**Kick-off: shelf-lifting robot for warehouse hire**

A rental firm wants a low mobile robot that drives under a shelf cart, lifts it and carries it off. It hires robots out for peak seasons. Temporary staff will bump them and load carts badly, and the units are trucked between sites.

- **Volume and cost:** 200 a year, at most €14,000 each to build and €30,000 of tooling.
- **Load:** 200 kg including the cart, centred up to 1 m above the floor. At a standstill, all of it may bear on one edge of the lifting surface.
- **Carts:** 700 mm clear between the castors. A flat underside, 300 mm square, lies 380 mm above the floor. It has two downward sockets of 30 mm bore, 174 mm apart across the direction of travel, and a code label midway between them. The robot must engage when it stops 8 mm off.
- **Pace:** 1.2 m/s empty, 0.8 m/s loaded; lift or set down within 10 s; turn on the spot within a 1 m circle.
- **Site:** dry indoor floors with code labels and lips up to 5 mm; IP20.
- **Energy:** 48 V, at most 1100 W continuous, four hours' work per charge. The firm's docks have two sprung contacts, 95 mm above the floor and 80 mm apart, which reach out 30 mm.
- **Safety:** people share the aisles, so ISO 3691-4 applies. Emergency stops must be in reach at both ends, and a power cut must not drop the load.
- **Service:** at most 140 kg, and liftable by the van's crane. One technician changes the battery on site within 20 minutes. Damaged outer panels are replaced singly.

Processes and suppliers are open. Please come back with a layout, the load cases and a verdict on each point above.

**Design reasoning**

**The space under a cart**

The cart's underside at 380 mm sets every height. I put the lid and the lowered lifting surface at 330 mm, with two pins that reach 347 mm, so 33 mm stays free on the way in. A 60 mm stroke takes the surface to 390 mm: it meets the cart after 50 and keeps 10 for uneven floors.

Over its bumpers the robot is 832 x 612 mm, which leaves 44 mm to each side between the castors. A plain rectangle of that size sweeps a 1033 mm circle and misses the target. With the corners cut at 40 degrees the circle is about 882 mm.

I allow 120 kg for the robot, so 320 kg moves. The hardest lift case is 200 kg on the end of a 250 mm plate: 1.96 kN x 0.125 m = 245 Nm.

**Keeping the driven wheels on the floor**

Two driven wheels at mid-length and four castors turn on the spot, but six wheels on a rigid frame lose grip at the first lip. Sprung drive wheels need one spring force for both 120 and 320 kg. I choose rockers, because the wheels' share then follows the load. Each side rocker carries a drive wheel and a front castor; a cross rocker carries both rear castors. The frame rests on three pivots.

Driving forwards, the side pivots carry 288/393 of a central load, and the drive wheels 127/232 of that: 40% of the weight. A stop at 1.0 m/s² then needs a friction of 1.0 / (0.40 x 9.81) = 0.25.

The rockers are 15 mm S235 plate, laser-cut and bored. Each turns on a 20 mm pin in two sealed 6204 bearings. Rubber buffers end the travel at 3 degrees, and steel heels back them up.

**Drives that leave room for the lift**

At the drives' height the lift fills 90 mm to each side of the centreline, and the rockers start at 200. A servo with brake and encoder is 140 mm long, so it can't lie across the remaining 110. A right-angle 20:1 reducer turns it lengthwise.

- Need: 320 kg x 0.5 m/s² plus 2% rolling drag is 223 N, or 10 Nm per wheel.
- Have: 1.27 Nm x 20 x 0.9 = 23 Nm rated and 68 Nm peak.
- Speed: 3000 rpm / 20 on a 180 mm wheel gives 1.41 m/s. A ratio of 25 would give 1.13 and miss the target.

Starting against a 5 mm lip, the front castors need about 650 N (0.63 of their load). That is 29 Nm per wheel, within the peak, but it asks a friction of 0.5.

**Lifting without blocking the cameras**

One camera reads the floor and another the cart, and both belong on the turning axis. A single central screw would stand in their view. Two screws with a motor each could drift apart. So one 200 W servo drives two Tr20 x 4 screws, 150 mm apart, through a 12:1 gearbox, a 2:1 belt and a second belt that links the screws.

Lifting 2.5 kN takes about 4.4 Nm at the greased screws (2500 N x 9 mm x tan 11°), and 0.64 x 24 x 0.85 = 13 Nm is there. The drive's current limit cuts this to about 5 kN of lift. At 125 rpm the full stroke takes 7.2 s. The 4 degree lead angle lies below the friction angle of about 7, so the load can't run down; the motor's spring brake backs this up.

Four 20 mm rods in 80 mm bronze bushes take the tilting moment. The carriage only lies on the nuts, so a lowering plate presses on a trapped hand with its own weight, about 100 N. If it is held up, the nuts drop away, a sensor sees the gap, and the lift stops.

Base, carriage and top are milled 6061. The base blank alone weighs 2.4 kg, against 7.0 in steel. Two C45 posts carry the 10 mm S355 plate. An edge load puts 123 Nm on each post's 42 mm flange, which 35 kN of M12 preload keeps shut to about 200 Nm. The pins taper to a 10 mm tip, so they find a 30 mm socket from 10 mm aside.

**People in the aisle**

A 270 degree safety scanner looks out through an unbroken slit round the nose. The front wall is therefore two pieces, and the upper one hangs on arms from the frame. A second scanner behind would be among the dearest bought parts, so I leave it out until the costing is done. Instead, both ends have a pressure-sensitive bumper, and a safety relay holds reversing to 0.08 m/s. Switching takes 3 mm of bumper travel, 60 ms of delay takes 5, and braking, at the 0.77 m/s² worked out under the weak spots, takes 0.08² / (2 x 0.77) = 4.2: about 12 of the 14 mm that the bumper yields. A large cart may overhang the rear bumper, so with the lift up the relay bars reversing, except by key. It goes by the mean of both wheels, which leaves turning on the spot free. But the tail, or a cart's corners, then swing where the scanner can't see, so the relay still needs a limit on turning speed.

Stop buttons sit in recesses at two opposite corners. The charging contacts lie 16 mm behind the bumper's face, within the dock's reach. An ideal diode keeps them dead off the dock.

**A skin for hard use, without large moulds**

Moulded body shells would need tools that the €30,000 can't cover. The inner walls are folded 1.5 mm steel. The red outer panels are 8 mm ABS, cut and bent hot, each screwed to its wall from inside and replaceable alone once that wall is off. The bumpers are bought, moulded to the body's outline. Of the parts made for this robot, only small ones justify a mould: the corner cups, with 2.8 mm walls and 1.5 degrees of draft, and the tyres, moulded onto turned aluminium hubs.

The frame is a 6 mm base plate with 25 x 25 x 2 tube, cut, jigged and welded. A 30 mm high rib carries the lift's load out to the side pivots.

**Wiring, assembly and service**

Servo drives, main contactor and fuses sit on a tray above the left drive, computer and safety relay above the right one. Motor leads are tied to their rocker and loop at the pivot, so no plug feels the rocking.

The rockers go in first, on dowelled seats bolted from below. The lift is built and levelled on a bench, then lowered onto two dowels and held by four screws. Electronics trays, battery, walls and lid follow, and last the lift plate with its two pins.

For a battery change, twelve screws free the lid, which lifts off over the lowered plate once its display and switches are unplugged. Two more free the strap, and the unplugged 13 kg pack comes straight up. Four lugs under the lid take M10 eye bolts for the crane.

**Check against the brief**

- **Load, 200 kg:** met for lift force (5 kN against 2.5) and for an edge load at rest (200 Nm against 123 at each post). With its centre 1 m up, a cart stays flat to 0.125 / 0.62 x 9.81 = 2.0 m/s² lengthwise and 1.7 sideways.
- **Cart fit and 8 mm offset:** met; 612 mm wide, 347 high, 10 mm of capture.
- **Pace:** met; 1.41 m/s empty, 1.0 loaded, 7.2 s, 882 mm circle.
- **5 mm lips:** torque met; grip to be tested.
- **IP20:** missed for the body, as a 12.5 mm ball passes the 14 mm scanner slit and the wheel bays, which are open below. The live parts inside need guards or IP20 cases, then a test.
- **48 V, 1100 W:** met in use. Speeding up loaded at 1.0 m/s takes 223 W / (0.9 x an assumed 0.85) = 292 W and the controls at most 133; the lift runs only at a standstill. At full rating two 400 W drives would draw 941 W, or 1074 with the controls, too near the limit on a guess, so their current limit must follow the measured efficiency.
- **Four hours:** to be tested. 1152 Wh x 0.8 gives 5.6 h at an assumed 165 W: 63 W of rolling drag at 1 m/s, the rest for controls and losses.
- **Docks:** met in position and reach: 95 mm up, 80 apart, 16 of the 30 mm.
- **ISO 3691-4:** not met until the relay limits the turning speed and the tipping test below is passed, then to be tested. Load holding is met, and each end has a stop button; whether a hand reaches it under a large cart is to be tested.
- **140 kg:** about 120 estimated, to be weighed. The crane points are there, but the lid must come off to reach them; it needs plugged holes above the lugs.
- **Battery in 20 minutes:** to be tested. Single panels: met.
- **Cost and tooling:** not costed. Parts and moulds, the bumpers' included, must still be priced. One scanner, laser-cut parts and mould-free shells serve both aims.

Weak spots: I estimate that the loaded frame starts to tip at 1.8 m/s², so this needs an early test. Wheel brakes of 1.0 Nm each would stop it at 1.54, or 1.74 with the rolling drag, which is too near. Those fitted have 0.5 Nm, which halves the 1.54 to 0.77, or 0.97 with the drag. A loaded stop from 1.0 m/s then takes up to 0.65 m of braking, but an empty one from 1.41 m/s, at the motors' 1.0 m/s², takes 1.41² / (2 x 1.0) = 0.99 m. The scanner's field reaches 1.5 m beyond the bumper. That covers the longer of the two and leaves 0.51 m, or 0.36 s at full speed, for the way run before braking starts and the scanner's own error. The computer must keep bends below 1.0 m/s², a limit that isn't in the model yet. Reversing is slow, so the robot leaves a cart forwards. An unevenly loaded cart leans onto its own castors; how it then brakes and crosses lips must be tested too.

Open point, which holds up the release:
- a passed tipping test: with 200 kg centred 1 m up, the robot must stop from 1.0 m/s on its spring brakes without tipping.

design.py (build123d, millimetres) builds the pieces and their assembly, and ends with product, the parts list, where each made piece names the folder of its shop programs. Its other words: bodies: what moves as one, the first standing still; joins: how the copies of a body hold; joints: a tree, each at 0 in the pose drawn; stops: copies that meet at the end of a range; couples: gears, screws, belts and cables; rolls: how it runs on the floor; cables: drawn only; order: each copy with the way it comes from, and how far; show: about six seconds of the product at work; along: threaded on before the wire is fixed; carries: the load of its use; yearly: how many are made in a year; spec: the ratings, loads, sizes and flows of such a product; drives: what moves each axis; tools: tool points with their payload; unit: two parts of one bought reducer or screw. Part 1 of 4:

FILE: design.py
"""Warehouse shelf-lifting robot: differential drive on three rockers, twin-screw lift, 200 kg."""
import math

from build123d import *


# ---- Body. The front is -x, the left side -y. Depths count inward from the red shell's face.
HALF_L, HALF_W, HEIGHT = 400, 290, 330
CREASE, CORNER_ANGLE = 240, 40  # where the corner faces leave the sides
SIDE_R, END_R = 50, 40
SEAM, SEAM_GAP = 208, 0.4
SHELL_T, WALL_T, LID_T = 8, 1.5, 2
INSIDE = SHELL_T + WALL_T
SIN, COS = math.sin(math.radians(CORNER_ANGLE)), math.cos(math.radians(CORNER_ANGLE))
END_HALF = HALF_W - (HALF_L - CREASE) * SIN / COS
BAND_LOW, BAND_HIGH, BAND_X = 60, 326, 183  # the red band on the sides
WAIST_LOW, WAIST_HIGH, WAIST_X = 135, 252, 112
BAND_TOP = [BAND_HIGH, BAND_HIGH, 325, 322, 280, 278, 277]  # at the stations from the seam to the end face
BAND_BOTTOM = [BAND_LOW, BAND_LOW, 61, 65, 144, 149, 150]
SLIT_LOW, SLIT_HIGH, SLIT_END = 184, 198, 148
LID_DROP, LID_BEND_R, LID_GAP = 44, 4, 0.5
CONSOLE_X, CONSOLE_HALF = 282, 140  # top edge of the rear face that holds the display
SCREEN, SCREEN_DOWN, SCREEN_RIM = (154, 84), 58, 5
SWITCHES, SWITCH_D = [(-119, 14), (-106, -14)], 16  # reset button and key switch, from the display's middle
DISPLAY_STUDS = [(x, y) for x in (-87, 87) for y in (-34, 34)]
RECESS_FROM, RECESS_TO, RECESS_LOW, RECESS_HIGH, RECESS_DEPTH = 39, 168, 211, 274, 33  # along a corner face, from the crease
LAMP_AT, LAMP, LAMP_SLANT = (106, 276), (116, 12), 14.5
STOP_AT, STOP_HOLE = (86, 237), 22.3  # IEC 60947-5-1 panel hole
CUP_WALL, CUP_FLANGE, DRAFT, LENS_FLANGE, LENS_RIM, LENS_PLAY = 2.8, 3, 1.5, 2, 1.2, 0.5
LAMP_DEPTH, LAMP_SCREWS, LAMP_BOARD, LAMP_PLUG_X = 20, [(-63, 0), (63, 0)], (138, 16), -52
CUP_SCREWS = [(28, 222), (28, 292), (180, 232)]
LOWER_SCREWS = [(32, 100), (32, 168), (175, 165)]
PANEL_SCREWS = [(x, z) for x in (-190, 190) for z in (100, 290)] + [(-70, 193), (70, 193)]
SONARS, BUTTON_AT, BARREL_D = [(-62, 252), (62, 252)], (-100, 249), 18
SERVICE_AT = (-95, 92)
ANTENNA_AT = (-45, 195)
CHARGE_Z, CHARGE_BLOCK, CONTACT_Y = 95, (130, 44, SHELL_T), 40  # block and contacts lie flush with the shell, behind the edge's travel
CHARGE_SCREWS, CONTACT_PLAY = [(x, y) for x in (-59, 59) for y in (-16, 16)], 0.4
CONTACTS_AT, CONTACT_D, CONTACT_H, CONTACT_STUD = [(-CONTACT_Y, 0), (CONTACT_Y, 0)], 28, 4, 14
CONTACT_FLOOR = CHARGE_BLOCK[2] - CONTACT_H
BUMPER_H, BUMPER_OUT, RAIL_T, CAP_T = 22, 16, 4, 5
RAIL_SCREW_Z, BUMPER_NUT_L, BUMPER_LEAD = 49, 7, (80, 47.5)
TAB_W, TAB_RELIEF, FOOT_DEPTH, FOOT_SCREW, TAB_DEPTH, TAB_SCREW = 20, 2, 54, 46, 34, 24  # the walls' feet, and their upper tabs
SIDE_TAB_X, CORNER_TAB, END_TAB_Y, RAIL_TAB_W = 163, 32, 118, 11
NOSE_Y, NOSE_Z, NOSE_ARM_T = 96, 262, 10  # the arms that carry the front wall above the slit
LID_SCREW_X, LID_SCREW_Y = (-SEAM, 0, SEAM), 140  # in the top rails, and in the rear cross tube

# ---- Chassis
BASE_Z, BASE_T, BASE_DEPTH = 34, 6, 11.5
DECK = BASE_Z + BASE_T
SKIRT_Z = BASE_Z + WALL_T
TUBE, TUBE_WALL, TUBE_R = 25, 2, 3
SILL_Y, SILL_END, TIE_X = 100, 200, 180
RIB_X, RIB_T, RIB_H = -145, 10, 30
POST_X, POST_Y, ARM_L, ARM_TOP = 118, 262.5, 130, 200
RAIL_TOP = HEIGHT - LID_T - WALL_T
RAIL_L, CROSS_X = 456, (-215, 143)
POST_L = RAIL_TOP - TUBE - DECK
PLATE_T = 15  # rockers and lift bearers
LUG_X, LUG, LUG_T, LUG_Z = 184, 32, 10, 312  # under the lid, tapped for M10 eye bolts
SILL_START = RIB_X + RIB_T / 2
BELT_HATCH, CASTOR_WINDOW = (222, 90), 138  # the floor camera looks through the hatch
COVER, COVER_HOLE, COVER_SCREWS = (236, 120), 76, [(x, y) for x in (-95, 95) for y in (-50, 50)]  # under the hatch

# ---- Running gear
WHEEL_D, WHEEL_W, HUB_D, TRACK = 180, 50, 160, 490
AXLE_Z = WHEEL_D / 2
WHEEL_PILOT, WHEEL_PCD, HUB_BACK_Z, HUB_FACE_Z = 40, 62, 26, 46
HUB_HOLE, HUB_HOLE_R = 20, 54
CASTOR_X, CASTOR_Y, CASTOR_D, CASTOR_TRAIL = 260, 155, 65, 28
CASTOR_H, CASTOR_PLATE, CASTOR_PLATE_T, CASTOR_BOLTS, PAD_T, PAD_L = 92, 90, 6, 70, 10, 111
ROCKER_Y, PIVOT_X, ROCK = 200, -105, 3  # inner face, pivot, travel in degrees
ROCKER_MID = ROCKER_Y + PLATE_T / 2
TOE_TOP, TAIL, TAIL_TOP = 128, 118, 124
BUFFER_D, BUFFER_H, BUFFER_X, BUFFER_Y = 20, 15, (-195, 72), 62
BUFFER_SQUEEZE, HEEL_GAP, HEEL_W = 2, 4, 10  # then a steel heel beside each buffer lands on the base plate
PIVOT_BEARING, SPACER_L = (20, 47, 14), 10  # 6204-2RS
SEAT_T, SEAT_HALF, SEAT_THREAD_L, CAP_PLATE = 42, 30, 16, 3
SEAT_BOLTS = [(x, z) for x in (-21, 21) for z in (9, 33)]
SEAT_DOWELS = [(-21, 21), (21, 21)]
CAP_SCREWS = [(x, y) for x in (-22, 22) for y in (-22, 22)]
PIVOT_STACK = PLATE_T + 2 * SPACER_L + 2 * PIVOT_BEARING[2]
SEAT_BORE_L = SPACER_L + 2 * PIVOT_BEARING[2]
SEAT_THROAT, SEAT_PIN_L, CAP_THREAD_L = 41, 12, 10
PIVOT_PIN_L, PIVOT_HEAD_D, PIVOT_HEAD_H, PIVOT_FLATS = PIVOT_STACK + 9, 28, 4, 24
REDUCER_SPIGOT, REDUCER_BOLTS, MOTOR_X, MOTOR_IN = 86, 80, 50, 48
SERVO, SERVO_PILOT, SERVO_PCD, SERVO_SHAFT = 60, 50, 70, 14  # 60 mm servo flange
DRIVE_STATOR, LIFT_STATOR, BRAKE_L, ENCODER_L = 86, 62, 32, 22
DRIVE_RATIO, LIFT_RATIO = 20, 12
GUARD_Y, GUARD_W, GUARD_TOP, GUARD_SCREW_Z = 222, 54, ARM_TOP - 4, (75, 135)

# ---- Lift
STROKE, OVERRUN, LEAD = 60, 2, 4
LIFT_PLATE, LIFT_PLATE_R, LIFT_PLATE_T, GRIP_T = (250, 220), 20, 10, 3
PLATE_Z = HEIGHT - GRIP_T - LIFT_PLATE_T
PIN_Y, PIN_D, PIN_H = 87, 20, 20
PIN_CONE, PIN_TIP, PIN_STUD, PIN_FLATS = 7, 10, 27, 17
BEZEL_D, BEZEL_BORE, BEZEL_PCD, GLASS_D = 100, 64, 86, 72
BEARER_X, BEARER_BOLT_Y, BEARER_DOWEL_Y = 120, 68, 52
LIFT_BASE_Z, LIFT_BASE_T, LIFT_TOP_T, CARRIAGE_T = 104, 15, 12, 20
LIFT_DECK = LIFT_BASE_Z + LIFT_BASE_T
SCREW_X, ROD_Y, ROD_D, ROD_SINK = 75, 68, 20, 3
LIFT_POST_D = 25
POST_FLANGE, POST_FLANGE_T, POST_TAPER, POST_SINK, POST_THREAD_L = 42, 6, 15, 5, 21
SCREW_BEARING, HOUSING_D, HOUSING_SPIGOT, HOUSING_H, HOUSING_PCD, THRUST_CAP_T = (15, 35, 11), 70, 44, 15, 54, 5  # 7202
THRUST_Z = LIFT_DECK + HOUSING_H
HOUSING_LIP = 4  # under the bearings; a ring as thick brings the locknut clear of it
NUT_D, NUT_L, NUT_FLANGE, NUT_FLANGE_T, NUT_PCD = 32, 38, 55, 10, 45
NUT_FLOAT, NUT_DROP, NUT_SLEEVE_D = 1, 10, 8  # a nut's play in the carriage, across and downward
BUSH_D, BUSH_L, BUSH_FLANGE_T, BUSH_PCD = 32, 80, 8, 43
CARRIAGE_Z = THRUST_Z + THRUST_CAP_T + OVERRUN + NUT_FLANGE_T
CARRIAGE_TOP = CARRIAGE_Z + CARRIAGE_T
FLAG_Z = CARRIAGE_TOP + NUT_DROP
LIFT_TOP_Z = CARRIAGE_Z - BUSH_FLANGE_T + BUSH_L + STROKE + OVERRUN
ROD_L = LIFT_TOP_Z - LIFT_DECK + 2 * ROD_SINK
LIFT_POST_L = PLATE_Z - CARRIAGE_TOP
SCREWS_AT = [(-SCREW_X, 0), (SCREW_X, 0)]
RODS_AT = [(x, y) for x in (-SCREW_X, SCREW_X) for y in (-ROD_Y, ROD_Y)]
POSTS_AT = [(0, -PIN_Y), (0, PIN_Y)]
BEARER_BOLTS = [(x, y) for x in (-BEARER_X, BEARER_X) for y in (-BEARER_BOLT_Y, BEARER_BOLT_Y)]
BEARER_DOWELS = [(s * BEARER_X, -BEARER_DOWEL_Y) for s in (-1, 1)]  # the first in a hole, the second in a slot
BELT_PITCH, BELT_W, SMALL_TEETH, LARGE_TEETH = 5, 15, 20, 40  # HTD 5M
MOTOR_BELT_Z, LINK_BELT_Z, MOTOR_BELT_C, IDLER_Y, BELT_TAKE_UP = 84, 63, 88.6, -56.5, 4  # belts 330 and 520
IDLER_L, IDLER_SLEEVE = 22, 12
IDLER_SPACER_L = LIFT_BASE_Z - LINK_BELT_Z - IDLER_L / 2
LIFT_MOTOR_X = -SCREW_X - MOTOR_BELT_C
GEARBOX_L, GEARBOX_PILOT, GEARBOX_PCD = 62, 40, 52
MOTOR_PLATE, MOTOR_FORK, MOTOR_CLAMPS = (66, 108), 52, [(x, y) for x in (-21, 21) for y in (-44, 44)]
CAMERA, CAMERA_L, LENS_HOLE, CAMERA_Z = 29, 42, 40, (135, 267)  # C-mount faces
CAMERA_FOOT = [(-10, -34), (10, -34)]
RING_D, RING_BORE, RING_SCREWS, RING_GAP, RING_PLUG = 64, 34, [(-26, 0), (26, 0)], 5, (0, 25)
CART_SENSOR_AT, CART_SENSOR_D = (30, 52), 12
SCREW_BUSH_D, BUSH_OVERSIZE, ROD_THREAD_L = 18, 0.045, 19
FLOAT_SENSOR_AT, FLOAT_SENSOR_D, FLOAT_SENSOR_L, FLOAT_GAP = (23.5 - SCREW_X, 0), 8, 30, 1  # over the front nut's flange
FLAG_Y, FLAG_W, FLAG_H, LIMIT_X, LIMIT_FOOT_X = 38, 20, 22, 125, 112
LIMIT_Z = (FLAG_Z + 5, FLAG_Z + FLAG_H + STROKE - 3)  # each sensor trips 3 before its end, and the encoder counts the rest
WELL_Z, WELL_SCREWS = LIFT_TOP_Z + LIFT_TOP_T + 15, [(x, y) for x in (-45, 45) for y in (-92, 92)]

# ---- Electrics
BATTERY, BATTERY_X, BATTERY_TRAY_Z, MAT_T = (170, 300, 135), 245, 147, 3
BATTERY_LIP, WING_Y, SHELF_X, SHELF_HALF = 22, 198, 366, 96  # the tray's wings and shelf carry the harness
PILLARS_AT, PILLAR_D, PILLAR_THREAD_L = [(x, y) for x in (215, 315) for y in (-72, 72)], 20, 12
STRAP_X, STRAP_SCREW_Y = 215, 168
FOAM, FOAM_GAP = (30, 25), 4  # the strap's pads are 6 thick, and are drawn as it squeezes them
SHEET_T, BRACKET_T, BOARD_T = 2, 3, 1.6
BATTERY_Z = BATTERY_TRAY_Z + SHEET_T + MAT_T
TRAY, TRAY_Y, TRAY_Z = (256, 122), 185, ARM_TOP + 1
TRAY_TOP = TRAY_Z + BRACKET_T
TRAY_SCREW_V = (-42, 42)
TONGUE_X, TONGUE_Y, TONGUE_W, TONGUE_TOP = (-64, 70), 120, 24, 294  # uprights on each tray that carry the harness
DRIVES_X, CONTACTOR_X, FUSE_X = (-85, -43, -1), 46, 92  # on the left tray
PRECHARGE_Y, PRECHARGE_EAR = -50, 21  # beside the contactor
COMPUTER_X, RELAY_X, IO_X = -61, 15.5, 75  # on the right tray
EAR_V, CONTACTOR_EAR, EAR_T = 50, 30, 2  # screw holes of the bought units
IO_BOARD, IO_GAP = (70, 104), 7
IO_COLUMN, IO_ROW = 26, 9.5  # its plugs
IO_SCREWS = [(x, y) for x in (-30, 30) for y in (-47, 47)]
SCANNER_X, SCANNER, SCANNER_BASE_Z, SCANNER_SCREW_Z = -335, 60, 129, (139, 157)
SCANNER_FEET = [(x, 48) for x in (-14, 14)]
LOOM_H, LOOM_TIE_Y = 4.4, (-200, -86, 0, 86, 200)  # cables tied under the cross tubes
CONVERTER_X, CHARGE_RELAY_X, IMU_Y, IMU_EAR = -262, 340, 68, 27  # on the base plate
DIODE_AT, DIODE_EAR = (350, 72), 24  # on the base plate

# ---- Harness: cable ties on a fir-tree foot, which is pushed into a hole
MOUNT_HOLE, MOUNT_STEM, MOUNT_HEAD, MOUNT_H, MOUNT_STRAP = 4.8, 6, 8, 4, (4.8, 1.2)
MOUNT_CORE, FIN_D, FIN_PITCH, FIN_COUNT = 3, 5.4, 1.3, 4
ROCKER_MOUNTS_X, TAIL_MOUNT = (30, PIVOT_X + 5), (106, 114)
CROSSING_X, CROSSING_Y = RIB_X - 18, (-105, 0, 105)
FLOOR_MOUNTS = {"nose": (-315, 74), "front floor": (-205, 74), "rear floor": (374, -45)}
SILL_MOUNTS_X, ARM_MOUNTS_Y, TONGUE_MOUNTS_Z = (55, 115), (140, 175), (262, 284)
WING_MOUNTS_X, WING_MOUNT_Y = (190, 295), 188
SHELF_MOUNTS = {"left power": (357, -80), "right power": (357, 40), "signal": (340, 84), "left top": (348, -55), "right top": (348, 62)}
CARRIAGE_MOUNT, TOP_MOUNTS, FLOAT_LOOP = (-51, -42), [(-45, -36), (-38, 78)], 22

# ---- Standard sizes
PITCH = {3: 0.5, 4: 0.7, 5: 0.8, 6: 1, 8: 1.25, 10: 1.5, 12: 1.75}
CLEAR = {3: 3.4, 4: 4.5, 5: 5.5, 6: 6.6, 8: 9, 12: 13.5}
KEY_SIZE = {3: 2.5, 4: 3, 5: 4, 6: 5, 8: 6, 12: 10}
CAP_HEAD = {3: 5.5, 4: 7, 5: 8.5, 6: 10, 8: 13, 12: 18}
BUTTON_HEAD = {3: 5.7, 4: 7.6, 5: 9.5, 8: 14}
LARGE_WASHER = (15, 1.2, 5.3)  # ISO 7093, M5
WASHER = {4: (9, 0.8, 4.3), 6: (12, 1.6, 6.4), 8: (16, 1.6, 8.4), 12: (24, 2.5, 13)}  # ISO 7089: outside, thickness, bore
CLINCH = {4: (5.4, 7.9), 5: (6.4, 8.7)}  # shank, body
RIVET_NUT = (6, 9, 11)  # M4: hole, head, length
INSERT_D, INSERT_L, INSERT_HOLE_L, DOWEL_D, DOWEL_L = 5.6, 4, 5, 6, 16
SUNK_HEAD = 2.24  # ISO 10642: head over thread
SIDES = (-1, 1)
UP = (Align.CENTER, Align.CENTER, Align.MIN)
DOWN = (Align.CENTER, Align.CENTER, Align.MAX)


# ======================================================================== Features and places
def at(origin, z=(0, 0, 1), x=None):
    return Location(Plane(origin=origin, x_dir=x, z_dir=z))


def on(face, points):
    """Places on a face, which is a plane, a place or a height."""
    base = Pos(0, 0, face) if isinstance(face, (int, float)) else Location(face)
    return [base * Pos(*p) for p in points]


def lying(origin, way):
    """z level along the way, y up."""
    return at(origin, way, Vector(0, 0, 1).cross(Vector(way)))


def under(height, points):
    return [at((x, y, height), (0, 0, -1), (1, 0, 0)) for x, y in points]


def raised(places, by):
    return [p * Pos(0, 0, by) for p in places]


def ring(pcd, count, start=45, centre=(0, 0)):
    turns = [math.radians(start + 360 * k / count) for k in range(count)]
    return [(centre[0] + pcd / 2 * math.cos(a), centre[1] + pcd / 2 * math.sin(a)) for a in turns]


def square(side):
    return [(x * side / 2, y * side / 2) for x in SIDES for y in SIDES]


def drill(places, d, depth):
    with Locations(*places):
        Cylinder(d / 2, depth, align=DOWN, mode=Mode.SUBTRACT)


def blind(places, d, depth, point=118):
    """Holes that end in the drill's point."""
    drill(places, d, depth)
    with Locations(*raised(places, -depth)):
        Cone(0, d / 2, d / 2 / math.tan(math.radians(point / 2)), align=DOWN, mode=Mode.SUBTRACT)


def tap(places, m, depth, point=140):
    """Blind threads, each with its core hole three pitches deeper."""
    drill(places, m, depth)
    blind(places, round(m - PITCH[m] + 0.01, 1), depth + 3 * PITCH[m], point)


def lead_in(places, d, size=0.5):
    """A 45 degree chamfer at the mouth of each hole."""
    with Locations(*places):
        Cone(d / 2 - 0.2, d / 2 + size, size + 0.2, align=DOWN, mode=Mode.SUBTRACT)


def block(x, y, z, mode=Mode.ADD):
    with Locations((min(x), min(y), min(z))):
        Box(abs(x[1] - x[0]), abs(y[1] - y[0]), abs(z[1] - z[0]), align=Align.MIN, mode=mode)


def boss(places, d, height):
    with Locations(*places):
        Cylinder(d / 2, height, align=UP)


def turned(*profile, mode=Mode.ADD):
    """Revolves the corners (diameter, z) about z."""
    revolve(Face(Wire.make_polygon([(d / 2, 0, z) for d, z in profile])), Axis.Z, mode=mode)


def run(points, radii):
    """Straights through the points, with an arc at each corner between them."""
    points = [Vector(p) for p in points]
    edges, last = [], points[0]
    for a, b, c, r in zip(points, points[1:], points[2:], radii):
        u, v = (a - b).normalized(), (c - b).normalized()
        half = math.radians(u.get_angle(v)) / 2
        start, end = b + u * (r / math.tan(half)), b + v * (r / math.tan(half))
        edges.append(Edge.make_line(last, start))
        if r:
            edges.append(Edge.make_three_point_arc(start, b + (u + v).normalized() * (r / math.sin(half) - r), end))
        last = end
    return edges + [Edge.make_line(last, points[-1])]


def outline(*corners):
    """A face from its corners (x, y, radius)."""
    if sum(a[0] * b[1] - a[1] * b[0] for a, b in zip(corners, corners[1:] + corners[:1])) < 0:
        corners = corners[::-1]
    points = [c[:2] for c in corners]
    start = (Vector(points[-1]) + Vector(points[0])) / 2
    return Face(Wire(run([start, *points, start], [c[2] for c in corners]))).clean()


def shifted(points, radii, by):
    """The same run, moved to its left."""
    points = [Vector(p) for p in points]
    lefts = [Vector(0, 0, 1).cross(b - a).normalized() for a, b in zip(points, points[1:])]
    pairs = list(zip([lefts[0], *lefts], [*lefts, lefts[-1]]))
    return [p + (a + b) * (by / (1 + a.dot(b))) for p, (a, b) in zip(points, pairs)], [r - math.copysign(1, a.cross(b).Z) * by for r, (a, b) in zip(radii, pairs[1:])]


def strip(points, radii, near, far):
    """The face between two distances to the left of a run."""
    a, b = shifted(points, radii, near), shifted(points, radii, far)
    return Face(Wire([*run(*a), Edge.make_line(a[0][-1], b[0][-1]), *run(*b), Edge.make_line(a[0][0], b[0][0])]))


def folded(plane, points, t, width, r=None):
    """Sheet that lies to the left of the points, bent at an inner radius r, centred on the plane."""
    middle, _ = shifted(points, [], t / 2)
    section = strip(middle, [(r or t) + t / 2] * (len(points) - 2), -t / 2, t / 2)
    extrude(plane.offset(-width / 2) * section, width, dir=plane.z_dir)


def prism(plane, face, height, mode=Mode.ADD):
    extrude(plane * face, height, dir=plane.z_dir, mode=mode)


def level(z):
    return Plane.XY.offset(z)


def rounded(length, width, r, centre=(0, 0)):
    return outline(*[(centre[0] + x * length / 2, centre[1] + y * width / 2, r) for x, y in ((-1, -1), (1, -1), (1, 1), (-1, 1))])


# ======================================================================== Covers
# End pieces are drawn at the rear; those of the front are turned half round.
REAR, FRONT = Location(), Rot(0, 0, 180)
ENDS = (FRONT, REAR)


def plan(start):
    """The red shell's face round one end, from x = start on both sides."""
    half = [(start, HALF_W), (CREASE, HALF_W), (HALF_L, END_HALF)]
    return [(x, -y) for x, y in half] + half[::-1], [SIDE_R, END_R, END_R, SIDE_R]


def plan_corners(depth):
    """The eight corners of the body at a depth, each with its radius."""
    points, radii = shifted(*plan(SEAM), depth)
    rear = [(p.X, p.Y, r) for p, r in zip(points[1:], radii)]
    return rear + [(-x, -y, r) for x, y, r in rear]


def band(near, far, low, high, start=SEAM + SEAM_GAP / 2):
    prism(level(low), strip(*plan(start), near, far), high - low)


def flank(side, depth):
    return Plane(origin=(0, side * (HALF_W - depth), 0), x_dir=(side, 0, 0), z_dir=(0, -side, 0))


def facet(side, depth):
    """A corner face from inside: x is side times the distance from the crease, y the height."""
    inward = Vector(-SIN, -side * COS, 0)
    return Plane(origin=Vector(CREASE, side * HALF_W, 0) + inward * depth, x_dir=(side * COS, -SIN, 0), z_dir=inward)


def end_face(depth):
    return Plane(origin=(HALF_L - depth, 0, 0), x_dir=(0, -1, 0), z_dir=(-1, 0, 0))


def on_facets(depth, points):
    return [p for s in SIDES for p in on(facet(s, depth), [(s * u, z) for u, z in points])]


def stations():
    """Points of the shell's face from the seam to the end face, each with its inward direction."""
    side = Vector(CREASE - SIDE_R * math.tan(math.radians(CORNER_ANGLE / 2)), HALF_W - SIDE_R)
    end = Vector(HALF_L - END_R, END_HALF - END_R * math.tan(math.radians(45 - CORNER_ANGLE / 2)))
    arcs = [(side, SIDE_R, a) for a in (0, CORNER_ANGLE / 2, CORNER_ANGLE)] + [(end, END_R, a) for a in (CORNER_ANGLE, 45 + CORNER_ANGLE / 2, 90)]
    ways = [Vector(math.sin(math.radians(a)), math.cos(math.radians(a))) for _, _, a in arcs]
    return [(Vector(SEAM - 5, HALF_W), Vector(0, -1))] + [(c + w * r, -w) for (c, r, _), w in zip(arcs, ways)]


def trim(heights, beyond):
    """Cuts a band, square to its face, from the heights at the stations to the height beyond."""
    half = [(p - w * 5, p + w * 15, z) for (p, w), z in zip(stations(), heights)]
    both = half + [(Vector(a.X, -a.Y), Vector(b.X, -b.Y), z) for a, b, z in half[::-1]]
    add(Solid.make_loft([Wire.make_polygon([(a.X, a.Y, z), (b.X, b.Y, z), (b.X, b.Y, beyond), (a.X, a.Y, beyond)]) for a, b, z in both], ruled=True), mode=Mode.SUBTRACT)


def slope(a, b, c):
    """The lid's face that folds down along a to b and passes through c; its y runs uphill."""
    normal = (b - a).cross(c - a)
    return Plane(origin=a, x_dir=b - a, z_dir=normal * math.copysign(1, normal.Z))


RIDGE, TIP = (Vector(*plan_corners(SHELL_T)[k][:2], z) for k, z in ((3, HEIGHT), (2, HEIGHT - LID_DROP)))
BROW = Vector(CONSOLE_X, CONSOLE_HALF, HEIGHT)
RIDGE_L, TIP_L, BROW_L = (Vector(p.X, -p.Y, p.Z) for p in (RIDGE, TIP, BROW))
NOSE = slope(RIDGE_L, RIDGE, TIP)  # the front's slope, drawn at the rear
CONSOLE = slope(BROW_L, BROW, TIP)
HIPS = (slope(RIDGE_L, BROW_L, TIP_L), slope(BROW, RIDGE, TIP))
DISPLAY = Location(CONSOLE) * Pos(CONSOLE_HALF, -SCREEN_DOWN)


def height_on(plane, x, y):
    n, o = plane.z_dir, plane.origin
    return o.Z - (n.X * (x - o.X) + n.Y * (y - o.Y)) / n.Z


def lid_underside(slopes, x, y):
    return min(height_on(p.offset(-LID_T), x, y) for p in (level(HEIGHT), *slopes))


def lid_tab_places(plane):
    """The lid's screws in the end wall's tabs, on the lid's top."""
    x = HALF_L - TAB_SCREW
    return [at((x, s * END_TAB_Y, height_on(plane, x, 0)), plane.z_dir, plane.x_dir) for s in SIDES]


def recess(side, grow=0):
    """The tapered window of a corner face."""
    fall = math.tan(math.radians(LAMP_SLANT))
    a, b, low, high = RECESS_FROM - grow, RECESS_TO + grow, RECESS_LOW - grow, RECESS_HIGH + grow * (1 + fall)
    return outline(*[(side * u, z, 3 + grow) for u, z in ((a, low), (b, low), (b, high - (b - a) * fall), (a, high))])


def lamp(side):
    return Pos(side * LAMP_AT[0], LAMP_AT[1]) * Rot(0, 0, -side * LAMP_SLANT)


def lamp_outline(grow=0):
    return rounded(LAMP[0] + 2 * grow, LAMP[1] + 2 * grow, 4 + grow)


def corner_windows():
    for s in SIDES:
        prism(facet(s, -1), recess(s), INSIDE + 2, Mode.SUBTRACT)
        prism(facet(s, -1), lamp(s) * lamp_outline(), INSIDE + 2, Mode.SUBTRACT)


# Screws that draw the shells to the walls, on the shells' inner face.
CUP_SPOTS = on_facets(SHELL_T, CUP_SCREWS)
UPPER_SPOTS = on(end_face(SHELL_T), [(0, 225)])
LOWER_SPOTS = on_facets(SHELL_T, LOWER_SCREWS) + on(end_face(SHELL_T), [(0, 166)])
PANEL_SPOTS = {s: on(flank(s, SHELL_T), PANEL_SCREWS) for s in SIDES}
RAIL_SPOTS = on_facets(SHELL_T, [(55, RAIL_SCREW_Z), (165, RAIL_SCREW_Z)]) + on(end_face(SHELL_T), [(-45, RAIL_SCREW_Z), (45, RAIL_SCREW_Z)])
LEAD_SPOT = on(end_face(SHELL_T), [BUMPER_LEAD])
CHARGE_PLACE = Location(end_face(SHELL_T)) * Pos(0, CHARGE_Z)

# Tabs that stand on the base plate, and on the nose arms: (place on the shell's face, inward direction).
SIDE_TABS = {s: [(Vector(x * SIDE_TAB_X, s * HALF_W), Vector(0, -s)) for x in SIDES] for s in SIDES}
END_TABS = [(Vector(HALF_L, s * END_TAB_Y), Vector(-1, 0)) for s in SIDES] + [(facet(s, 0).origin + facet(s, 0).x_dir * s * CORNER_TAB, facet(s, 0).z_dir) for s in SIDES]
NOSE_TABS = [(Vector(HALF_L, s * NOSE_Y), Vector(-1, 0)) for s in SIDES]


def tab_spots(tabs, depth=FOOT_SCREW):
    return [tuple(p + w * depth)[:2] for p, w in tabs]


def standing_tabs(tabs, z=DECK, depth=FOOT_DEPTH, screw=FOOT_SCREW):
    """Tabs that are cut free below, turn inward at the height z, and are screwed down from above."""
    for p, w in tabs:
        section = Plane(origin=p, x_dir=w, z_dir=w.cross(Vector(0, 0, 1)))
        low, high = z + SHELL_T - depth, z + 4 * WALL_T
        prism(section.offset(-TAB_W / 2 - TAB_RELIEF), outline((0, low, 0), (INSIDE + 1, low, 0), (INSIDE + 1, high, 0), (0, high, 0)), TAB_W + 2 * TAB_RELIEF, Mode.SUBTRACT)
        folded(section, [(SHELL_T, high + 2), (SHELL_T, z), (depth, z)], WALL_T, TAB_W)
    drill(on(z + WALL_T, tab_spots(tabs, screw)), 6, WALL_T)


def side_wall(side):
    edge, reach = HALF_W - SHELL_T, SEAM - SEAM_GAP / 2
    section = Plane(origin=(0, 0, 0), x_dir=(0, side, 0), z_dir=(side, 0, 0))
    with BuildPart() as wall:
        folded(section, [(edge, SKIRT_Z), (edge, HEIGHT - LID_T), (POST_Y - TUBE / 2, HEIGHT - LID_T)], WALL_T, 2 * reach)
        standing_tabs(SIDE_TABS[side])
        block((-SEAM, -SLIT_END), (0, side * HALF_W), (SLIT_LOW, SLIT_HIGH), Mode.SUBTRACT)
        for x in LID_SCREW_X:  # forks round the rivet nuts' heads
            prism(level(RAIL_TOP), rounded(11, 40, 5, (x, side * (POST_Y - 14))), WALL_T, Mode.SUBTRACT)
        drill(raised(PANEL_SPOTS[side], WALL_T), CLEAR[4], WALL_T)
    return wall.part


def make_left_wall():
    return side_wall(-1)


def make_right_wall():
    return side_wall(1)


def end_wall_foot():
    """What both ends share below the slit's height."""
    standing_tabs(END_TABS)
    drill(raised(LOWER_SPOTS, WALL_T), CLEAR[4], WALL_T)
    drill(raised(RAIL_SPOTS, WALL_T), 5.5, WALL_T)
    drill(raised(LEAD_SPOT, WALL_T), 8, WALL_T)
    with Locations(LEAD_SPOT[0]):  # the switch edge's lead slides in with its grommet
        Box(7.6, BUMPER_H, WALL_T, align=(Align.CENTER, Align.MAX, Align.MIN), mode=Mode.SUBTRACT)


def end_wall_top(slopes):
    """What both ends share above it; the first of the lid's slopes rests on their top tabs."""
    tops = [lid_underside(slopes, *tuple(p + w * SHELL_T)[:2]) - LID_GAP for p, w in stations()]
    edge, tip, notch = HALF_L - SHELL_T, HALF_L - TAB_DEPTH, TAB_W / 2 + TAB_RELIEF
    trim(tops, HEIGHT + 10)
    for s in SIDES:
        block((edge - 5, edge + 5), (s * END_TAB_Y - notch, s * END_TAB_Y + notch), (tops[-1] - 5, HEIGHT), Mode.SUBTRACT)
        folded(Plane.XZ.offset(-s * END_TAB_Y), [(edge, tops[-1] - 8), *[(x, lid_underside(slopes, x, 0)) for x in (edge, tip)]], WALL_T, TAB_W)
    drill(raised(lid_tab_places(slopes[0]), -LID_T), CLINCH[4][0], WALL_T)
    corner_windows()
    drill(raised(CUP_SPOTS + UPPER_SPOTS, WALL_T), CLEAR[4], WALL_T)


def make_front_wall():
    with BuildPart() as wall:
        band(SHELL_T, INSIDE, SKIRT_Z, SLIT_LOW)
        end_wall_foot()
    return wall.part


def make_front_upper_wall():  # hangs on the nose arms and the top rails, so that nothing crosses the scanner's slit
    edge, start, top = HALF_W - SHELL_T, SEAM + SEAM_GAP / 2, HEIGHT - LID_T
    with BuildPart() as wall:
        band(SHELL_T, INSIDE, SLIT_HIGH, HEIGHT)
        end_wall_top([NOSE])
        standing_tabs(NOSE_TABS, NOSE_Z, TAB_DEPTH, TAB_SCREW)
        for s in SIDES:
            block((SEAM, start + RAIL_TAB_W + TAB_RELIEF), (s * POST_Y, s * HALF_W), (top - 6, HEIGHT), Mode.SUBTRACT)
            section = Plane(origin=(start + RAIL_TAB_W / 2, 0, 0), x_dir=(0, s, 0), z_dir=(s, 0, 0))
            folded(section, [(edge, top - 9), (edge, top), (POST_Y - TUBE / 2, top)], WALL_T, RAIL_TAB_W)
        drill(on(top, [(SEAM, s * POST_Y) for s in SIDES]), RIVET_NUT[1] + 1, WALL_T)
        drill(on(end_face(INSIDE), SONARS), BARREL_D + 2, WALL_T)
    return wall.part


def make_rear_wall():
    with BuildPart() as wall:
        band(SHELL_T, INSIDE, SKIRT_Z, HEIGHT)
        end_wall_top([CONSOLE, *HIPS])
        end_wall_foot()
        drill(on(end_face(INSIDE), [BUTTON_AT]), BARREL_D + 2, WALL_T)
        drill(on(end_face(INSIDE), [SERVICE_AT]), SWITCH_D + 0.3, WALL_T)
        prism(end_face(SHELL_T), rounded(76, 36, 4, ANTENNA_AT), WALL_T, Mode.SUBTRACT)  # the antenna looks through the plastic
        prism(Plane(CHARGE_PLACE), rounded(104, 24, 10), WALL_T, Mode.SUBTRACT)
        drill(raised(on(CHARGE_PLACE, CHARGE_SCREWS), WALL_T), 4, WALL_T)
    return wall.part


def half_plane(a, b, gap):
    """All that lies to the right of a to b, and a gap to its left."""
    way = (b - a).normalized()
    left = Vector(0, 0, 1).cross(way)
    return Face(Wire.make_polygon([a + way * u + left * v for u, v in ((-900, -900), (900, -900), (900, gap), (-900, gap))]))


def make_lid():
    nose = Plane(FRONT * Location(NOSE))
    # Each slope: its plane, where its bend starts and ends along the crease, and the seams that bound it.
    hip_l = (BROW - RIDGE).length
    slopes = [(nose, 3, 2 * RIDGE.Y - 3, []), (CONSOLE, 2.5, 2 * CONSOLE_HALF - 2.5, [(BROW_L, TIP_L), (TIP, BROW)]),
              (HIPS[0], 3, hip_l - 2.5, [(TIP_L, BROW_L)]), (HIPS[1], 2.5, hip_l - 3, [(BROW, TIP)])]
    setbacks = [(LID_BEND_R + LID_T) * math.tan(math.acos(p.z_dir.Z) / 2) for p, *_ in slopes]
    with BuildPart() as lid:
        with BuildSketch(level(HEIGHT)):
            add(outline(*plan_corners(SHELL_T)))
            for (plane, *_), back in zip(slopes, setbacks):
                a = Vector(plane.origin.X, plane.origin.Y)
                add(half_plane(a, a + plane.x_dir, back), mode=Mode.SUBTRACT)
            RectangleRounded(LIFT_PLATE[0] + 3, LIFT_PLATE[1] + 3, LIFT_PLATE_R + 1.5, mode=Mode.SUBTRACT)
        extrude(amount=-LID_T)
        for (plane, start, end, seams), back in zip(slopes, setbacks):
            with BuildSketch(plane):
                add(outline(*[(*tuple(plane.to_local_coords(Vector(x, y, height_on(plane, x, y))))[:2], r) for x, y, r in plan_corners(SHELL_T)]))
                add(half_plane(Vector(1, 0), Vector(0, 0), back), mode=Mode.SUBTRACT)
                for a, b in seams:
                    add(half_plane(plane.to_local_coords(a), plane.to_local_coords(b), LID_GAP), mode=Mode.SUBTRACT)
            extrude(amount=-LID_T)
            edge = plane.origin + Vector(0, 0, 1).cross(plane.x_dir) * back
            section = Face(Wire.make_polygon([edge + plane.x_dir * u - Vector(0, 0, v) for u, v in ((start, 0), (end, 0), (end, LID_T), (start, LID_T))]))
            revolve(section, Axis(edge - Vector(0, 0, LID_BEND_R + LID_T), plane.x_dir), math.degrees(math.acos(plane.z_dir.Z)))
        prism(Plane(DISPLAY).offset(-LID_T), rounded(SCREEN[0] + 1, SCREEN[1] + 1, 3.5), LID_T, Mode.SUBTRACT)
        drill(on(DISPLAY, DISPLAY_STUDS), 3, LID_T)
        drill(on(DISPLAY, SWITCHES), SWITCH_D + 0.3, LID_T)
        drill(LID_SPOTS + LID_TAB_SPOTS, 5, LID_T)
    return lid.part


LID_SPOTS = on(HEIGHT, [(x, s * POST_Y) for s in SIDES for x in LID_SCREW_X] + [(CROSS_X[1], s * LID_SCREW_Y) for s in SIDES])
LID_TAB_SPOTS = [FRONT * p for p in lid_tab_places(NOSE)] + lid_tab_places(CONSOLE)


def side_panel(side):
    reach = SEAM - SEAM_GAP / 2
    half = [(WAIST_X, WAIST_LOW, 15), (BAND_X, BAND_LOW, 15), (reach, BAND_LOW, 0), (reach, BAND_HIGH, 0), (BAND_X, BAND_HIGH, 15), (WAIST_X, WAIST_HIGH, 15)]
    with BuildPart() as panel:
        prism(flank(side, 0), outline(*half, *[(-x, z, r) for x, z, r in half[::-1]]), SHELL_T)
        block((-SEAM, -SLIT_END), (0, side * HALF_W), (SLIT_LOW, SLIT_HIGH), Mode.SUBTRACT)
        blind(PANEL_SPOTS[side], INSERT_D, INSERT_HOLE_L)
    return panel.part


def make_left_panel():
    return side_panel(-1)


def make_right_panel():
    return side_panel(1)


def make_front_upper_shell():
    with BuildPart() as shell:
        band(0, SHELL_T, SLIT_HIGH, HEIGHT)
        trim(BAND_TOP, HEIGHT + 10)
        corner_windows()
        drill(on(end_face(SHELL_T), SONARS), BARREL_D + 0.5, SHELL_T)
        blind(CUP_SPOTS + UPPER_SPOTS, INSERT_D, INSERT_HOLE_L)
    return shell.part


def make_front_lower_shell():
    with BuildPart() as shell:
        band(0, SHELL_T, DECK, SLIT_LOW)
        trim(BAND_BOTTOM, 0)
        blind(LOWER_SPOTS, INSERT_D, INSERT_HOLE_L)
    return shell.part


def make_rear_shell():
    with BuildPart() as shell:
        band(0, SHELL_T, DECK, HEIGHT)
        trim(BAND_TOP, HEIGHT + 10)
        trim(BAND_BOTTOM, 0)
        corner_windows()
        drill(on(end_face(SHELL_T), [BUTTON_AT]), BARREL_D + 0.5, SHELL_T)
        blind(CUP_SPOTS + UPPER_SPOTS + LOWER_SPOTS, INSERT_D, INSERT_HOLE_L)
    return shell.part


def drafted(z, face, height, mode=Mode.ADD):
    extrude(level(z) * face, height, dir=(0, 0, 1), taper=DRAFT, mode=mode)


def rims(cup, z, face, reach):
    """The cup's edges at a height that run close to a face's outline."""
    wire = (level(z) * face).outer_wire()
    return [e for e in cup.edges().filter_by_position(Axis.Z, z - 0.01, z + 0.01) if all(wire.distance_to(e @ u) < reach for u in (0, 0.5, 1))]


def corner_cup(side):
    """The dark recess with the lamp's chamber above it; z is the depth."""
    flange = [(21, RECESS_LOW - 8), (187, RECESS_LOW - 8), (187, 270), (21, 313)]
    bosses, back, chamber = on(lamp(side) * Pos(0, 0, INSIDE), LAMP_SCREWS), INSIDE + CUP_FLANGE, lamp(side) * lamp_outline(CUP_WALL)
    with BuildPart() as cup:
        prism(level(INSIDE), outline(*[(side * u, z, 5) for u, z in flange]), CUP_FLANGE)
        drafted(INSIDE, recess(side, CUP_WALL), RECESS_DEPTH + CUP_FLANGE - INSIDE)
        drafted(INSIDE, chamber, LAMP_DEPTH - INSIDE)
        fillet(rims(cup, back, recess(side, CUP_WALL), 0.5) + rims(cup, back, chamber, 0.5), 1)
        fillet(cup.edges().group_by(Axis.Z)[-1], 3)
        with Locations(*bosses):
            Cone(3.4, 3.2, LAMP_DEPTH - INSIDE, align=UP)
        drafted(INSIDE, recess(side), RECESS_DEPTH - INSIDE, Mode.SUBTRACT)
        fillet(rims(cup, RECESS_DEPTH, recess(side), 1.2), 1.2)
        drafted(INSIDE, lamp(side) * lamp_outline(), LAMP_DEPTH - INSIDE, Mode.SUBTRACT)
        prism(level(INSIDE), lamp(side) * lamp_outline(LENS_RIM + LENS_PLAY), LENS_FLANGE + 0.1, Mode.SUBTRACT)
        drill(raised(bosses, LAMP_DEPTH - INSIDE), 2.3, 8.5)
        drill(on(back, [(side * u, z) for u, z in CUP_SCREWS]), 5, CUP_FLANGE)
    return cup.part


def make_stop_cup():
    with BuildPart() as cup:
        add(corner_cup(1))
        drill(on(RECESS_DEPTH + CUP_FLANGE, [STOP_AT]), STOP_HOLE, CUP_FLANGE)
    return cup.part


def make_plain_cup():
    return corner_cup(-1)


def make_lens():
    with BuildPart() as lens:
        prism(level(-LENS_FLANGE), lamp_outline(LENS_RIM), LENS_FLANGE)
        prism(level(0), lamp_outline(-LENS_PLAY), INSIDE)
    return lens.part


def make_lamp_board():
    with BuildPart() as board:
        prism(level(0), rounded(*LAMP_BOARD, 2), BOARD_T)
        drill(on(BOARD_T, LAMP_SCREWS), 3.2, BOARD_T)
    return board.part


def make_bumper_rail():
    with BuildPart() as rail:
        band(SHELL_T - RAIL_T, SHELL_T, SKIRT_Z, SKIRT_Z + BUMPER_H, SEAM + CAP_T)
        drill(RAIL_SPOTS, 5, RAIL_T)
        drill(LEAD_SPOT, 13, RAIL_T)  # room for the wall's grommet
    return rail.part


def make_switch_edge():  # moulded to this outline, so that no corner is strained
    with BuildPart() as edge:
        band(-BUMPER_OUT, SHELL_T - RAIL_T, SKIRT_Z, SKIRT_Z + BUMPER_H, SEAM + CAP_T)
        rims = [e for e in edge.edges() if e.bounding_box().size.Z < 0.1]
        face = Wire(run(*shifted(*plan(SEAM + CAP_T), -BUMPER_OUT)))
        fillet([e for e in rims if face.distance_to(Vector((e @ 0.5).X, (e @ 0.5).Y)) < 0.1], 9)
        drill(raised(RAIL_SPOTS, -RAIL_T), 4, BUMPER_NUT_L)
    return edge.part


def make_bumper_cap():  # soft, so that the edge yields right to its end
    with BuildPart() as cap:
        prism(level(-CAP_T / 2), outline((0, -BUMPER_H / 2, 0), (SHELL_T + BUMPER_OUT, -BUMPER_H / 2, 9), (SHELL_T + BUMPER_OUT, BUMPER_H / 2, 9), (0, BUMPER_H / 2, 0)), CAP_T)
    return cap.part


def make_charging_block():
    length, width, thick = CHARGE_BLOCK
    with BuildPart() as pad:
        prism(level(-thick), rounded(length, width, 6), thick)
        drill(on(0, CONTACTS_AT), CLEAR[6], thick)
        drill(under(-thick, CONTACTS_AT), CONTACT_D + CONTACT_PLAY, CONTACT_H)
        drill(on(0, CHARGE_SCREWS), 3, thick)
    return pad.part


def make_charging_contact():
    with BuildPart() as contact:
        turned((0, -CONTACT_STUD), (4.6, -CONTACT_STUD), (6, 0.7 - CONTACT_STUD), (6, 0), (CONTACT_D, 0), (CONTACT_D, CONTACT_H - 1), (CONTACT_D - 2, CONTACT_H), (0, CONTACT_H))
    return contact.part


# ======================================================================== Chassis
# A pivot's place: on the axis, at the rocker's face under the pin's head, z outward.
PIVOTS = [lying((PIVOT_X, s * (ROCKER_Y + PLATE_T), AXLE_Z), (0, s, 0)) for s in SIDES] + [lying((CASTOR_X + PLATE_T / 2, 0, AXLE_Z), (1, 0, 0))]
SEATS = raised(PIVOTS, -PIVOT_STACK)
CASTORS_AT = [(x * CASTOR_X, y * CASTOR_Y) for x in SIDES for y in SIDES]
BUFFERS_AT = [(x, s * ROCKER_MID) for s in SIDES for x in BUFFER_X] + [(CASTOR_X, s * BUFFER_Y) for s in SIDES]


def seat_spots(points):
    return [tuple((seat * Pos(x, 0, z)).position)[:2] for seat in SEATS for x, z in points]


def ears(x, reach, y=0):
    return [(x, y + s * reach) for s in SIDES]


def cross_ears(x, y, reach):
    return [(x + s * reach, y) for s in SIDES]


def half_turn(points):
    return [(-x, -y) for x, y in points]


WALL_SCREWS_AT = tab_spots(SIDE_TABS[-1]) + tab_spots(SIDE_TABS[1]) + half_turn(tab_spots(END_TABS)) + tab_spots(END_TABS)
SCANNER_FEET_AT = [(SCANNER_X + x, s * y) for s in SIDES for x, y in SCANNER_FEET]
DECK_EARS = ears(CONVERTER_X, EAR_V) + ears(CHARGE_RELAY_X, CONTACTOR_EAR) + cross_ears(0, IMU_Y, IMU_EAR) + ears(DIODE_AT[0], DIODE_EAR, DIODE_AT[1])
DECK_MOUNTS = [(CROSSING_X, y) for y in CROSSING_Y] + list(FLOOR_MOUNTS.values())


def make_base_plate():
    with BuildPart() as plate:
        with BuildSketch():
            add(outline(*plan_corners(BASE_DEPTH)))
            SlotOverall(*BELT_HATCH, mode=Mode.SUBTRACT)
            with Locations(*CASTORS_AT):
                Circle(CASTOR_WINDOW / 2, mode=Mode.SUBTRACT)
            for s in SIDES:  # bays for the wheel, and for the rocker with its reducer
                bay = [(61, ROCKER_Y - 18, 6), (61, ROCKER_Y + 17, 3), (86, ROCKER_Y + 17, 6), (86, HALF_W, 0)]
                add(outline(*[(x, s * y, r) for x, y, r in bay], *[(-x, s * y, r) for x, y, r in bay[::-1]]), mode=Mode.SUBTRACT)
        extrude(amount=BASE_T)
        for spots, d in ((seat_spots(SEAT_BOLTS) + BEARER_BOLTS, CLEAR[8]), (seat_spots(SEAT_DOWELS), DOWEL_D), (BUFFERS_AT, 6), (WALL_SCREWS_AT + SCANNER_FEET_AT, 5), (DECK_EARS + COVER_SCREWS, 4),
                         (DECK_MOUNTS, MOUNT_HOLE)):
            drill(on(BASE_T, spots), d, BASE_T)
    return plate.part


def make_belt_cover():  # open under the camera, which so has no pane to mirror its lamps or to gather dust
    with BuildPart() as cover:
        prism(level(0), rounded(*COVER, 8), WALL_T)
        drill(on(WALL_T, [(0, 0)]), COVER_HOLE, WALL_T)
        drill(on(WALL_T, COVER_SCREWS), 5, WALL_T)
    return cover.part


def tube(length, holes=(), d=4):
    """Box tube along z, with holes through its +y wall."""
    with BuildPart() as bar:
        with BuildSketch():
            RectangleRounded(TUBE, TUBE, TUBE_R)
            RectangleRounded(TUBE - 2 * TUBE_WALL, TUBE - 2 * TUBE_WALL, TUBE_R - TUBE_WALL, mode=Mode.SUBTRACT)
        extrude(amount=length)
        if holes:
            drill([at((0, TUBE / 2, z), (0, 1, 0)) for z in holes], d, TUBE_WALL)
    return bar.part


def make_sill():
    return tube(SILL_END - SILL_START, [x - SILL_START for x in SILL_MOUNTS_X], MOUNT_HOLE)  # in the left one the holes are vents


def make_rib():  # carries the lift's load out to the side rockers' seats
    half = [(190, 0, 0), (190, 10, 2), (SILL_Y + 20, RIB_H, 20)]
    with BuildPart() as rib:
        prism(level(-RIB_T / 2), outline(*half, *[(-x, y, r) for x, y, r in half[::-1]]), RIB_T)
    return rib.part


def make_tie():
    return tube(2 * SILL_Y - TUBE, [SILL_Y - TUBE / 2])  # vent


def make_post():
    return tube(POST_L, [z - DECK for z in GUARD_SCREW_Z], RIVET_NUT[0])

ARM_HOLES = [at((s * TUBE / 2, 0, POST_Y - TUBE / 2 - y), (s, 0, 0)) for s in SIDES for y in ARM_MOUNTS_Y]


def make_tray_arm():
    with BuildPart() as arm:
        add(tube(ARM_L, [POST_Y - TUBE / 2 - TRAY_Y + v for v in TRAY_SCREW_V], RIVET_NUT[0]))
        drill(ARM_HOLES, MOUNT_HOLE, TUBE_WALL)
    return arm.part


def make_top_rail():
    return tube(RAIL_L, [RAIL_L / 2 + x for x in LID_SCREW_X], RIVET_NUT[0])


def make_cross_tube():
    return tube(2 * POST_Y - TUBE, [POST_Y - TUBE / 2 + s * LID_SCREW_Y for s in SIDES], RIVET_NUT[0])  # in the front one the holes are vents


NOSE_ROOT = -CROSS_X[0] + TUBE / 2
NOSE_THREAD, NOSE_THREAD_L = [at((HALF_L - TAB_SCREW - NOSE_ROOT, 0, 0), (0, 1, 0))], 11


def make_nose_arm():  # x forward from the cross tube, y up from the wall's tab
    tip, root = HALF_L - INSIDE - 4 - NOSE_ROOT, RAIL_TOP - TUBE / 2 - NOSE_Z
    with BuildPart() as arm:
        prism(level(-NOSE_ARM_T / 2), outline((0, root - 9, 0), (tip - 34, -20, 20), (tip, -20, 3), (tip, 0, 2), (tip - 28, 0, 10), (20, root + 9, 20), (0, root + 9, 0)), NOSE_ARM_T)
        tap(NOSE_THREAD, 5, NOSE_THREAD_L, point=118)
    return arm.part


def make_lifting_lug():
    half = LUG / 2
    with BuildPart() as lug:
        prism(level(0), outline((-half, -half, 8), (half, -half, 8), (half, half, 0), (-half, half, 0)), LUG_T)
        drill(on(LUG_T, [(0, 0)]), 10, LUG_T)
    return lug.part


BEARER_HALF, BEARER_H, BEARER_THREAD_L, BEARER_PIN_L = 80, LIFT_BASE_Z - DECK, 16, 10
BEARER_THREADS = [at((s * BEARER_BOLT_Y, y, 0), (0, up, 0)) for y, up in ((BEARER_H, 1), (0, -1)) for s in SIDES]
BEARER_PIN = [at((-BEARER_DOWEL_Y, BEARER_H, 0), (0, 1, 0))]


def bearer_blank(stock=0):
    half = [(BEARER_HALF, -stock, 0), (BEARER_HALF, BEARER_H + stock, 0), (42, BEARER_H + stock, 0), (42, 30, 8)]  # the motor's belt runs through the notch
    with BuildPart() as blank:
        prism(level(-PLATE_T / 2), outline(*half, *[(-x, y, r) for x, y, r in half[::-1]]), PLATE_T)
    return blank.part


def make_lift_bearer():  # milled to height, and screwed to the welded chassis
    with BuildPart() as bearer:
        add(bearer_blank())
        tap(BEARER_THREADS, 8, BEARER_THREAD_L, point=118)
        blind(BEARER_PIN, DOWEL_D, BEARER_PIN_L)
    return bearer.part


def make_battery_pillar():
    top = BATTERY_TRAY_Z - DECK
    with BuildPart() as pillar:
        turned((0, 0), (PILLAR_D - 1, 0), (PILLAR_D, 0.5), (PILLAR_D, top - 0.5), (PILLAR_D - 1, top), (0, top))
        tap(on(top, [(0, 0)]), 5, PILLAR_THREAD_L)
    return pillar.part


# ======================================================================== Rockers and wheels
def underside(reach):
    """Height from the pivot at which a rocker meets, at full travel, a buffer so far away."""
    a = math.radians(ROCK)
    return round((DECK + BUFFER_H - AXLE_Z) * math.cos(a) + (reach + BUFFER_D / 2) * math.sin(a), 1)


def heel(reach, buffer):
    """Height from the pivot of a heel so far away, which lands on the base plate once that buffer is squeezed."""
    a = math.radians(ROCK) + BUFFER_SQUEEZE / (buffer + BUFFER_D / 2)
    return round((DECK - AXLE_Z) / math.cos(a) + reach * math.tan(a), 1)


TOE, ROCKER_HALF = (CASTOR_H + PAD_T - AXLE_Z, TOE_TOP - AXLE_Z), REDUCER_BOLTS / 2 + 12
ROCKER_EDGE_HOLES, TAIL_HOLE = [at((x, ROCKER_HALF, 0), (0, 1, 0)) for x in ROCKER_MOUNTS_X], [(TAIL_MOUNT[0], TAIL_MOUNT[1] - AXLE_Z)]


def make_side_rocker():  # bores H7 for the reducer's spigot (0.04 play) and the pin (h6)
    ahead, behind = (abs(x - PIVOT_X) for x in BUFFER_X)
    belly, tail = underside(ahead), underside(behind)
    tip, half, front = -CASTOR_X - 32, ROCKER_HALF, BUFFER_X[0] + BUFFER_D / 2 + HEEL_GAP
    front_heel, rear_heel = heel(PIVOT_X - front, ahead), heel(TAIL - PIVOT_X, behind)
    with BuildPart() as rocker:
        prism(level(-PLATE_T / 2), outline((half, -half, 6), (half + 6, tail, 3), (TAIL - 3 * HEEL_W, tail, 8), (TAIL - HEEL_W, rear_heel, 3), (TAIL, rear_heel, 0), (TAIL, TAIL_TOP - AXLE_Z, 8),
                                           (half, half, 12), (PIVOT_X - 15, half, 30), (PIVOT_X - 75, TOE[1], 60), (tip, TOE[1], 8), (tip, TOE[0], 0), (-211, TOE[0], 4), (-208, belly, 3),
                                           (front, belly, 3), (front, front_heel, 0), (front + HEEL_W, front_heel, 3), (front + 3 * HEEL_W, belly, 8), (-68, belly, 8), (-half, -half, 6)), PLATE_T)
        blind(ROCKER_EDGE_HOLES, MOUNT_HOLE, MOUNT_STEM + 2)
        for spots, d in (([(0, 0)], REDUCER_SPIGOT), ([(PIVOT_X, 0)], PIVOT_BEARING[0]), (square(REDUCER_BOLTS), CLEAR[8]), (TAIL_HOLE, MOUNT_HOLE)):
            drill(on(PLATE_T / 2, spots), d, PLATE_T)
        for face in (on(PLATE_T / 2, [(0, 0), (PIVOT_X, 0)]), under(-PLATE_T / 2, [(0, 0), (PIVOT_X, 0)])):
            lead_in(face[:1], REDUCER_SPIGOT)
            lead_in(face[1:], PIVOT_BEARING[0])
    return rocker.part


def make_end_rocker():
    near = BUFFER_Y + BUFFER_D / 2 + HEEL_GAP
    belly, sole = underside(BUFFER_Y), heel(near + HEEL_W, BUFFER_Y)
    half = [(near, belly, 3), (near, sole, 1), (near + HEEL_W, sole, 0), (near + HEEL_W, belly, 8), (104, TOE[0], 8), (CASTOR_Y + 45, TOE[0], 0), (CASTOR_Y + 45, TOE[1], 8)]
    with BuildPart() as rocker:
        prism(level(-PLATE_T / 2), outline(*half, *[(-x, y, r) for x, y, r in half[::-1]]), PLATE_T)
        drill(on(PLATE_T / 2, [(0, 0)]), PIVOT_BEARING[0], PLATE_T)
        lead_in(on(PLATE_T / 2, [(0, 0)]), PIVOT_BEARING[0])
    return rocker.part


def make_castor_pad():
    with BuildPart() as pad:
        prism(level(0), rounded(CASTOR_PLATE, PAD_L, 10, (0, (PAD_L - CASTOR_PLATE) / 2)), PAD_T)
        drill(on(PAD_T, square(CASTOR_BOLTS)), 8, PAD_T)
    return pad.part


def make_pivot_seat():  # bore H7 for two bearings 6204
    sole = DECK - AXLE_Z
    half = [(SEAT_HALF, sole, 2), (SEAT_HALF, SEAT_HALF, 8)]
    mouth = under(0, [(0, 0)])
    with BuildPart() as seat:
        prism(level(0), outline(*half, *[(-x, y, r) for x, y, r in half[::-1]]), SEAT_T)
        drill(mouth, PIVOT_BEARING[1], SEAT_BORE_L)
        drill(mouth, SEAT_THROAT, SEAT_T)
        lead_in(mouth, PIVOT_BEARING[1])
        tap(under(0, CAP_SCREWS), 4, CAP_THREAD_L)
        tap([at((x, sole, z), (0, -1, 0)) for x, z in SEAT_BOLTS], 8, SEAT_THREAD_L)
        drill([at((x, sole, z), (0, -1, 0)) for x, z in SEAT_DOWELS], DOWEL_D, SEAT_PIN_L)
    return seat.part


def make_seat_cap():
    with BuildPart() as cap:
        prism(level(-CAP_PLATE), rounded(2 * SEAT_HALF - 2, 2 * SEAT_HALF - 2, 7), CAP_PLATE)
        drill(on(0, [(0, 0)]), SEAT_THROAT, CAP_PLATE)
        drill(on(0, CAP_SCREWS), CLEAR[4], CAP_PLATE)
    return cap.part


def make_pivot_pin():  # M20 x 1 at the tip
    d, tip = PIVOT_BEARING[0], -PIVOT_PIN_L
    with BuildPart() as pin:
        turned((0, tip), (d - 1.6, tip), (d, tip + 0.8), (d, 0), (PIVOT_HEAD_D, 0), (PIVOT_HEAD_D, PIVOT_HEAD_H - 0.5), (PIVOT_HEAD_D - 1, PIVOT_HEAD_H), (0, PIVOT_HEAD_H))
        for s in SIDES:
            block((-12, 12), (s * PIVOT_FLATS / 2, s * PIVOT_HEAD_D), (0, PIVOT_HEAD_H), Mode.SUBTRACT)
    return pin.part


def sleeve(bore, outside, length):
    with BuildPart() as part:
        turned((bore, 0), (outside - 0.6, 0), (outside, 0.3), (outside, length - 0.3), (outside - 0.6, length), (bore, length))
    return part.part


def make_inner_spacer():
    return sleeve(PIVOT_BEARING[0] + 0.2, 27, SPACER_L)


def make_outer_spacer():
    return sleeve(SEAT_THROAT, PIVOT_BEARING[1] - 0.2, SPACER_L)


HUB_HOLES, WHEEL_BOLTS = ring(2 * HUB_HOLE_R, 6, 30), ring(WHEEL_PCD, 6, 0)
